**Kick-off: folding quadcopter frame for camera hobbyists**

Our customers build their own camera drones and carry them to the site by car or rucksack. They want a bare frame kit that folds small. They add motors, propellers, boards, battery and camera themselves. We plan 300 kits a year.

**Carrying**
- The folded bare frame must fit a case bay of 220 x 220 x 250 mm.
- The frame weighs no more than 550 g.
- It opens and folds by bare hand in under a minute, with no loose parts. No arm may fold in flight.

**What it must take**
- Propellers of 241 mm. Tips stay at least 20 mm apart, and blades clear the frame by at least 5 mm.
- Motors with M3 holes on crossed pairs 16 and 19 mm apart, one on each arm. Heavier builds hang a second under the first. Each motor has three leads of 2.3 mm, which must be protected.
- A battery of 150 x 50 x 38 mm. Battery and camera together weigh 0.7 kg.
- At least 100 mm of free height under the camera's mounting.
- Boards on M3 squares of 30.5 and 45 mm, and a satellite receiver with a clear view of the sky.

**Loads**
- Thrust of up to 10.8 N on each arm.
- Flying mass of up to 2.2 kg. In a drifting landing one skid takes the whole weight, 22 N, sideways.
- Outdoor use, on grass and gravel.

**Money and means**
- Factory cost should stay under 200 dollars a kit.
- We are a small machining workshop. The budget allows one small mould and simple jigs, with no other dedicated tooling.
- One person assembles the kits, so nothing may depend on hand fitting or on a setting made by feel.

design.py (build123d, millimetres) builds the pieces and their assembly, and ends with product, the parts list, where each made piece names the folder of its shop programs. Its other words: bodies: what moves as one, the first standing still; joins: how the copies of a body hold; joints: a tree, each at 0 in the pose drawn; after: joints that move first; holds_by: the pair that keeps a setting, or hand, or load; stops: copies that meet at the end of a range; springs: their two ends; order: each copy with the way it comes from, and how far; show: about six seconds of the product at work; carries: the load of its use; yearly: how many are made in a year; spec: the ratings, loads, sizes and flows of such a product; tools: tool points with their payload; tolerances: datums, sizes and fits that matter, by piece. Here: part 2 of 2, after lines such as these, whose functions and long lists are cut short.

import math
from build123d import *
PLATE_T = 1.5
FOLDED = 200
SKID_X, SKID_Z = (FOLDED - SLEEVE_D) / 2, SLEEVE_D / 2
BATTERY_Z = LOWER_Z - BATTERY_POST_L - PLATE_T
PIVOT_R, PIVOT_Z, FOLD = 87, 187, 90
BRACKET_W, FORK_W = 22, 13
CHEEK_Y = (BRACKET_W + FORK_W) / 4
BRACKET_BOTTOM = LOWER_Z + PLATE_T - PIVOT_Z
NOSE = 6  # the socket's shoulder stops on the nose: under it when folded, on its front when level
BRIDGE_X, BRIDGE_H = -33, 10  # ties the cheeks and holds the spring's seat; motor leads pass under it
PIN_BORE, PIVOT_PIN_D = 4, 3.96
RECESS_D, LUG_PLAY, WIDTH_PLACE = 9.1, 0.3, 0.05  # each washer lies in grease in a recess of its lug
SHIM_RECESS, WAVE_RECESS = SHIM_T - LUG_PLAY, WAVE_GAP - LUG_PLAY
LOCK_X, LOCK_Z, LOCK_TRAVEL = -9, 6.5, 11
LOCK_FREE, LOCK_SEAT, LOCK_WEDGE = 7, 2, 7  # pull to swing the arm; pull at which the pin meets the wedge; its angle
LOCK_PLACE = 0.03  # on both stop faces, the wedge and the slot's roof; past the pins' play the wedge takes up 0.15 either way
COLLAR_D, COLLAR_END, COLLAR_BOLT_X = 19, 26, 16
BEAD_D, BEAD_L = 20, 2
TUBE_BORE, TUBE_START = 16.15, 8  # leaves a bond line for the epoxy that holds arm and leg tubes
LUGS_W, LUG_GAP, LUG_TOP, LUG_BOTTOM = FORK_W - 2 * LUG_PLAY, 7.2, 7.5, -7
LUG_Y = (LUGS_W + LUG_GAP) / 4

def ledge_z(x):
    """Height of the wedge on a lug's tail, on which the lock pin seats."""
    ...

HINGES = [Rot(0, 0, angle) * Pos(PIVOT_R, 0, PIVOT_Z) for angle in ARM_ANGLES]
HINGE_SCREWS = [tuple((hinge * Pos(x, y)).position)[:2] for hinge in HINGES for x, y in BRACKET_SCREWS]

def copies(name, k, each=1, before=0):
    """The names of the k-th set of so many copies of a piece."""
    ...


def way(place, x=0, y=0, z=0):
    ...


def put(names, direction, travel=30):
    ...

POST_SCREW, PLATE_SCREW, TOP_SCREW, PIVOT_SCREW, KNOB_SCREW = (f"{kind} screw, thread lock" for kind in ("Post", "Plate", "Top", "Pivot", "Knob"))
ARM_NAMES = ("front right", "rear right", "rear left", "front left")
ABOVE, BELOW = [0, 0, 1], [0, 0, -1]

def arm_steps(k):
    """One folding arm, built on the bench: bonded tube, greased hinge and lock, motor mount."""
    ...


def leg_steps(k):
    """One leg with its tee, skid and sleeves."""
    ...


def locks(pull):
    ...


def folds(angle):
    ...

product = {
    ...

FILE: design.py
    "order": [
        {"put": ["Lower plate-1"]},
        put(copies("Leg bracket", 0, 2), BELOW), put(copies(PLATE_SCREW, 0, 8, before=len(HINGE_SCREWS)), ABOVE),
        *[step for k in range(2) for step in leg_steps(k)],
        put(copies("Battery post", 0, 4), BELOW), put(copies(POST_SCREW, 0, 4), ABOVE),
        *[step for k, name in enumerate(ARM_NAMES) for step in (
            {"group": f"{name} hinge", "steps": arm_steps(k)},
            {"put": [f"@{name} hinge"], "path": [[0, 0, 3], way(HINGES[k], x=50)]}, put(copies(PLATE_SCREW, k, 4), BELOW, 12))],
        {"group": "top", "steps": [{"put": ["Upper plate-1"]}, put(copies("Deck post", 0, 4), ABOVE), put(copies(POST_SCREW, 1, 4), BELOW)]},
        put(["@top"], ABOVE), put(copies(TOP_SCREW, 0, 16), ABOVE),
        put(["Deck-1"], ABOVE), put(copies(POST_SCREW, 3, 4), ABOVE),
        {"put": ["Battery plate-1"], "path": [[0, 0, -10], [0, -FOLDED, 0]]}, put(copies(POST_SCREW, 2, 4), BELOW),
    ],
    "show": [
        {"move": locks(LOCK_FREE), "seconds": 0.5}, {"move": folds(FOLD), "seconds": 1.8},
        {"move": locks(LOCK_SEAT), "seconds": 0.8}, {"move": locks(LOCK_TRAVEL), "seconds": 0.8},
        {"move": folds(0), "seconds": 1.8}, {"move": locks(0), "seconds": 0.4},
    ],
    "tools": [{"on": "Battery plate-1", "at": [0, 0, BATTERY_Z + PLATE_T], "payload_kg": 0.7}],  # battery and camera
    # With the frame, 2.2 kg in flight; the buyer's motors are counted with the boards, on the upper plate
    "carries": [{"on": ["Battery plate-1"], "newtons": 7}, {"on": ["Upper plate-1"], "newtons": 10}],
    "tolerances": {
        "Hinge bracket": {"datums": [[NOSE / 2, BRACKET_W / 2, NOSE / 2], [0, CHEEK_Y, 0], [BRIDGE_X, CHEEK_Y, BRACKET_BOTTOM]], "features": [
            {"at": [0, CHEEK_Y, 0], "d": PIN_BORE, "size": "H7"}, {"at": [NOSE, CHEEK_Y, LOCK_Z], "place": LOCK_PLACE},
            {"at": [LOCK_X - LOCK_SEAT, CHEEK_Y, LOCK_Z + PIN_BORE / 2], "place": LOCK_PLACE},
            *[{"at": [-NOSE / 2, s * FORK_W / 2, 0], "place": WIDTH_PLACE} for s in (1, -1)]]},
        "Arm socket": {"datums": [[COLLAR_END - BEAD_L, 0, TUBE_BORE / 2], [0, LUG_Y, 0], [0, LUG_Y, LUG_TOP]], "features": [
            {"at": [0, LUG_Y, 0], "d": PIN_BORE, "size": "H7"}, {"at": [NOSE, CHEEK_Y, 0], "place": LOCK_PLACE},
            {"at": [LOCK_X, LUG_Y, ledge_z(LOCK_X)], "place": LOCK_PLACE},
            *[{"at": [-NOSE / 2, s * (LUGS_W / 2 - depth), 0], "place": WIDTH_PLACE} for s, depth in ((1, WAVE_RECESS), (-1, SHIM_RECESS))]]},
    },
    "spec": {
        "size": [FOLDED, FOLDED, None],
        "grams": 500,
        "use": "outdoor",
        "loads": [
            *[{"joint": f"{name} fold", "newton_metres": 1.15} for name in ARM_NAMES],  # 10.8 N of thrust at each mount
            {"on": "Skid tube-1", "newtons": 22, "way": [-1, 0, 0], "at": [SKID_X, 0, SKID_Z]},  # a drifting landing: the flying weight, sideways
        ],
    },
}
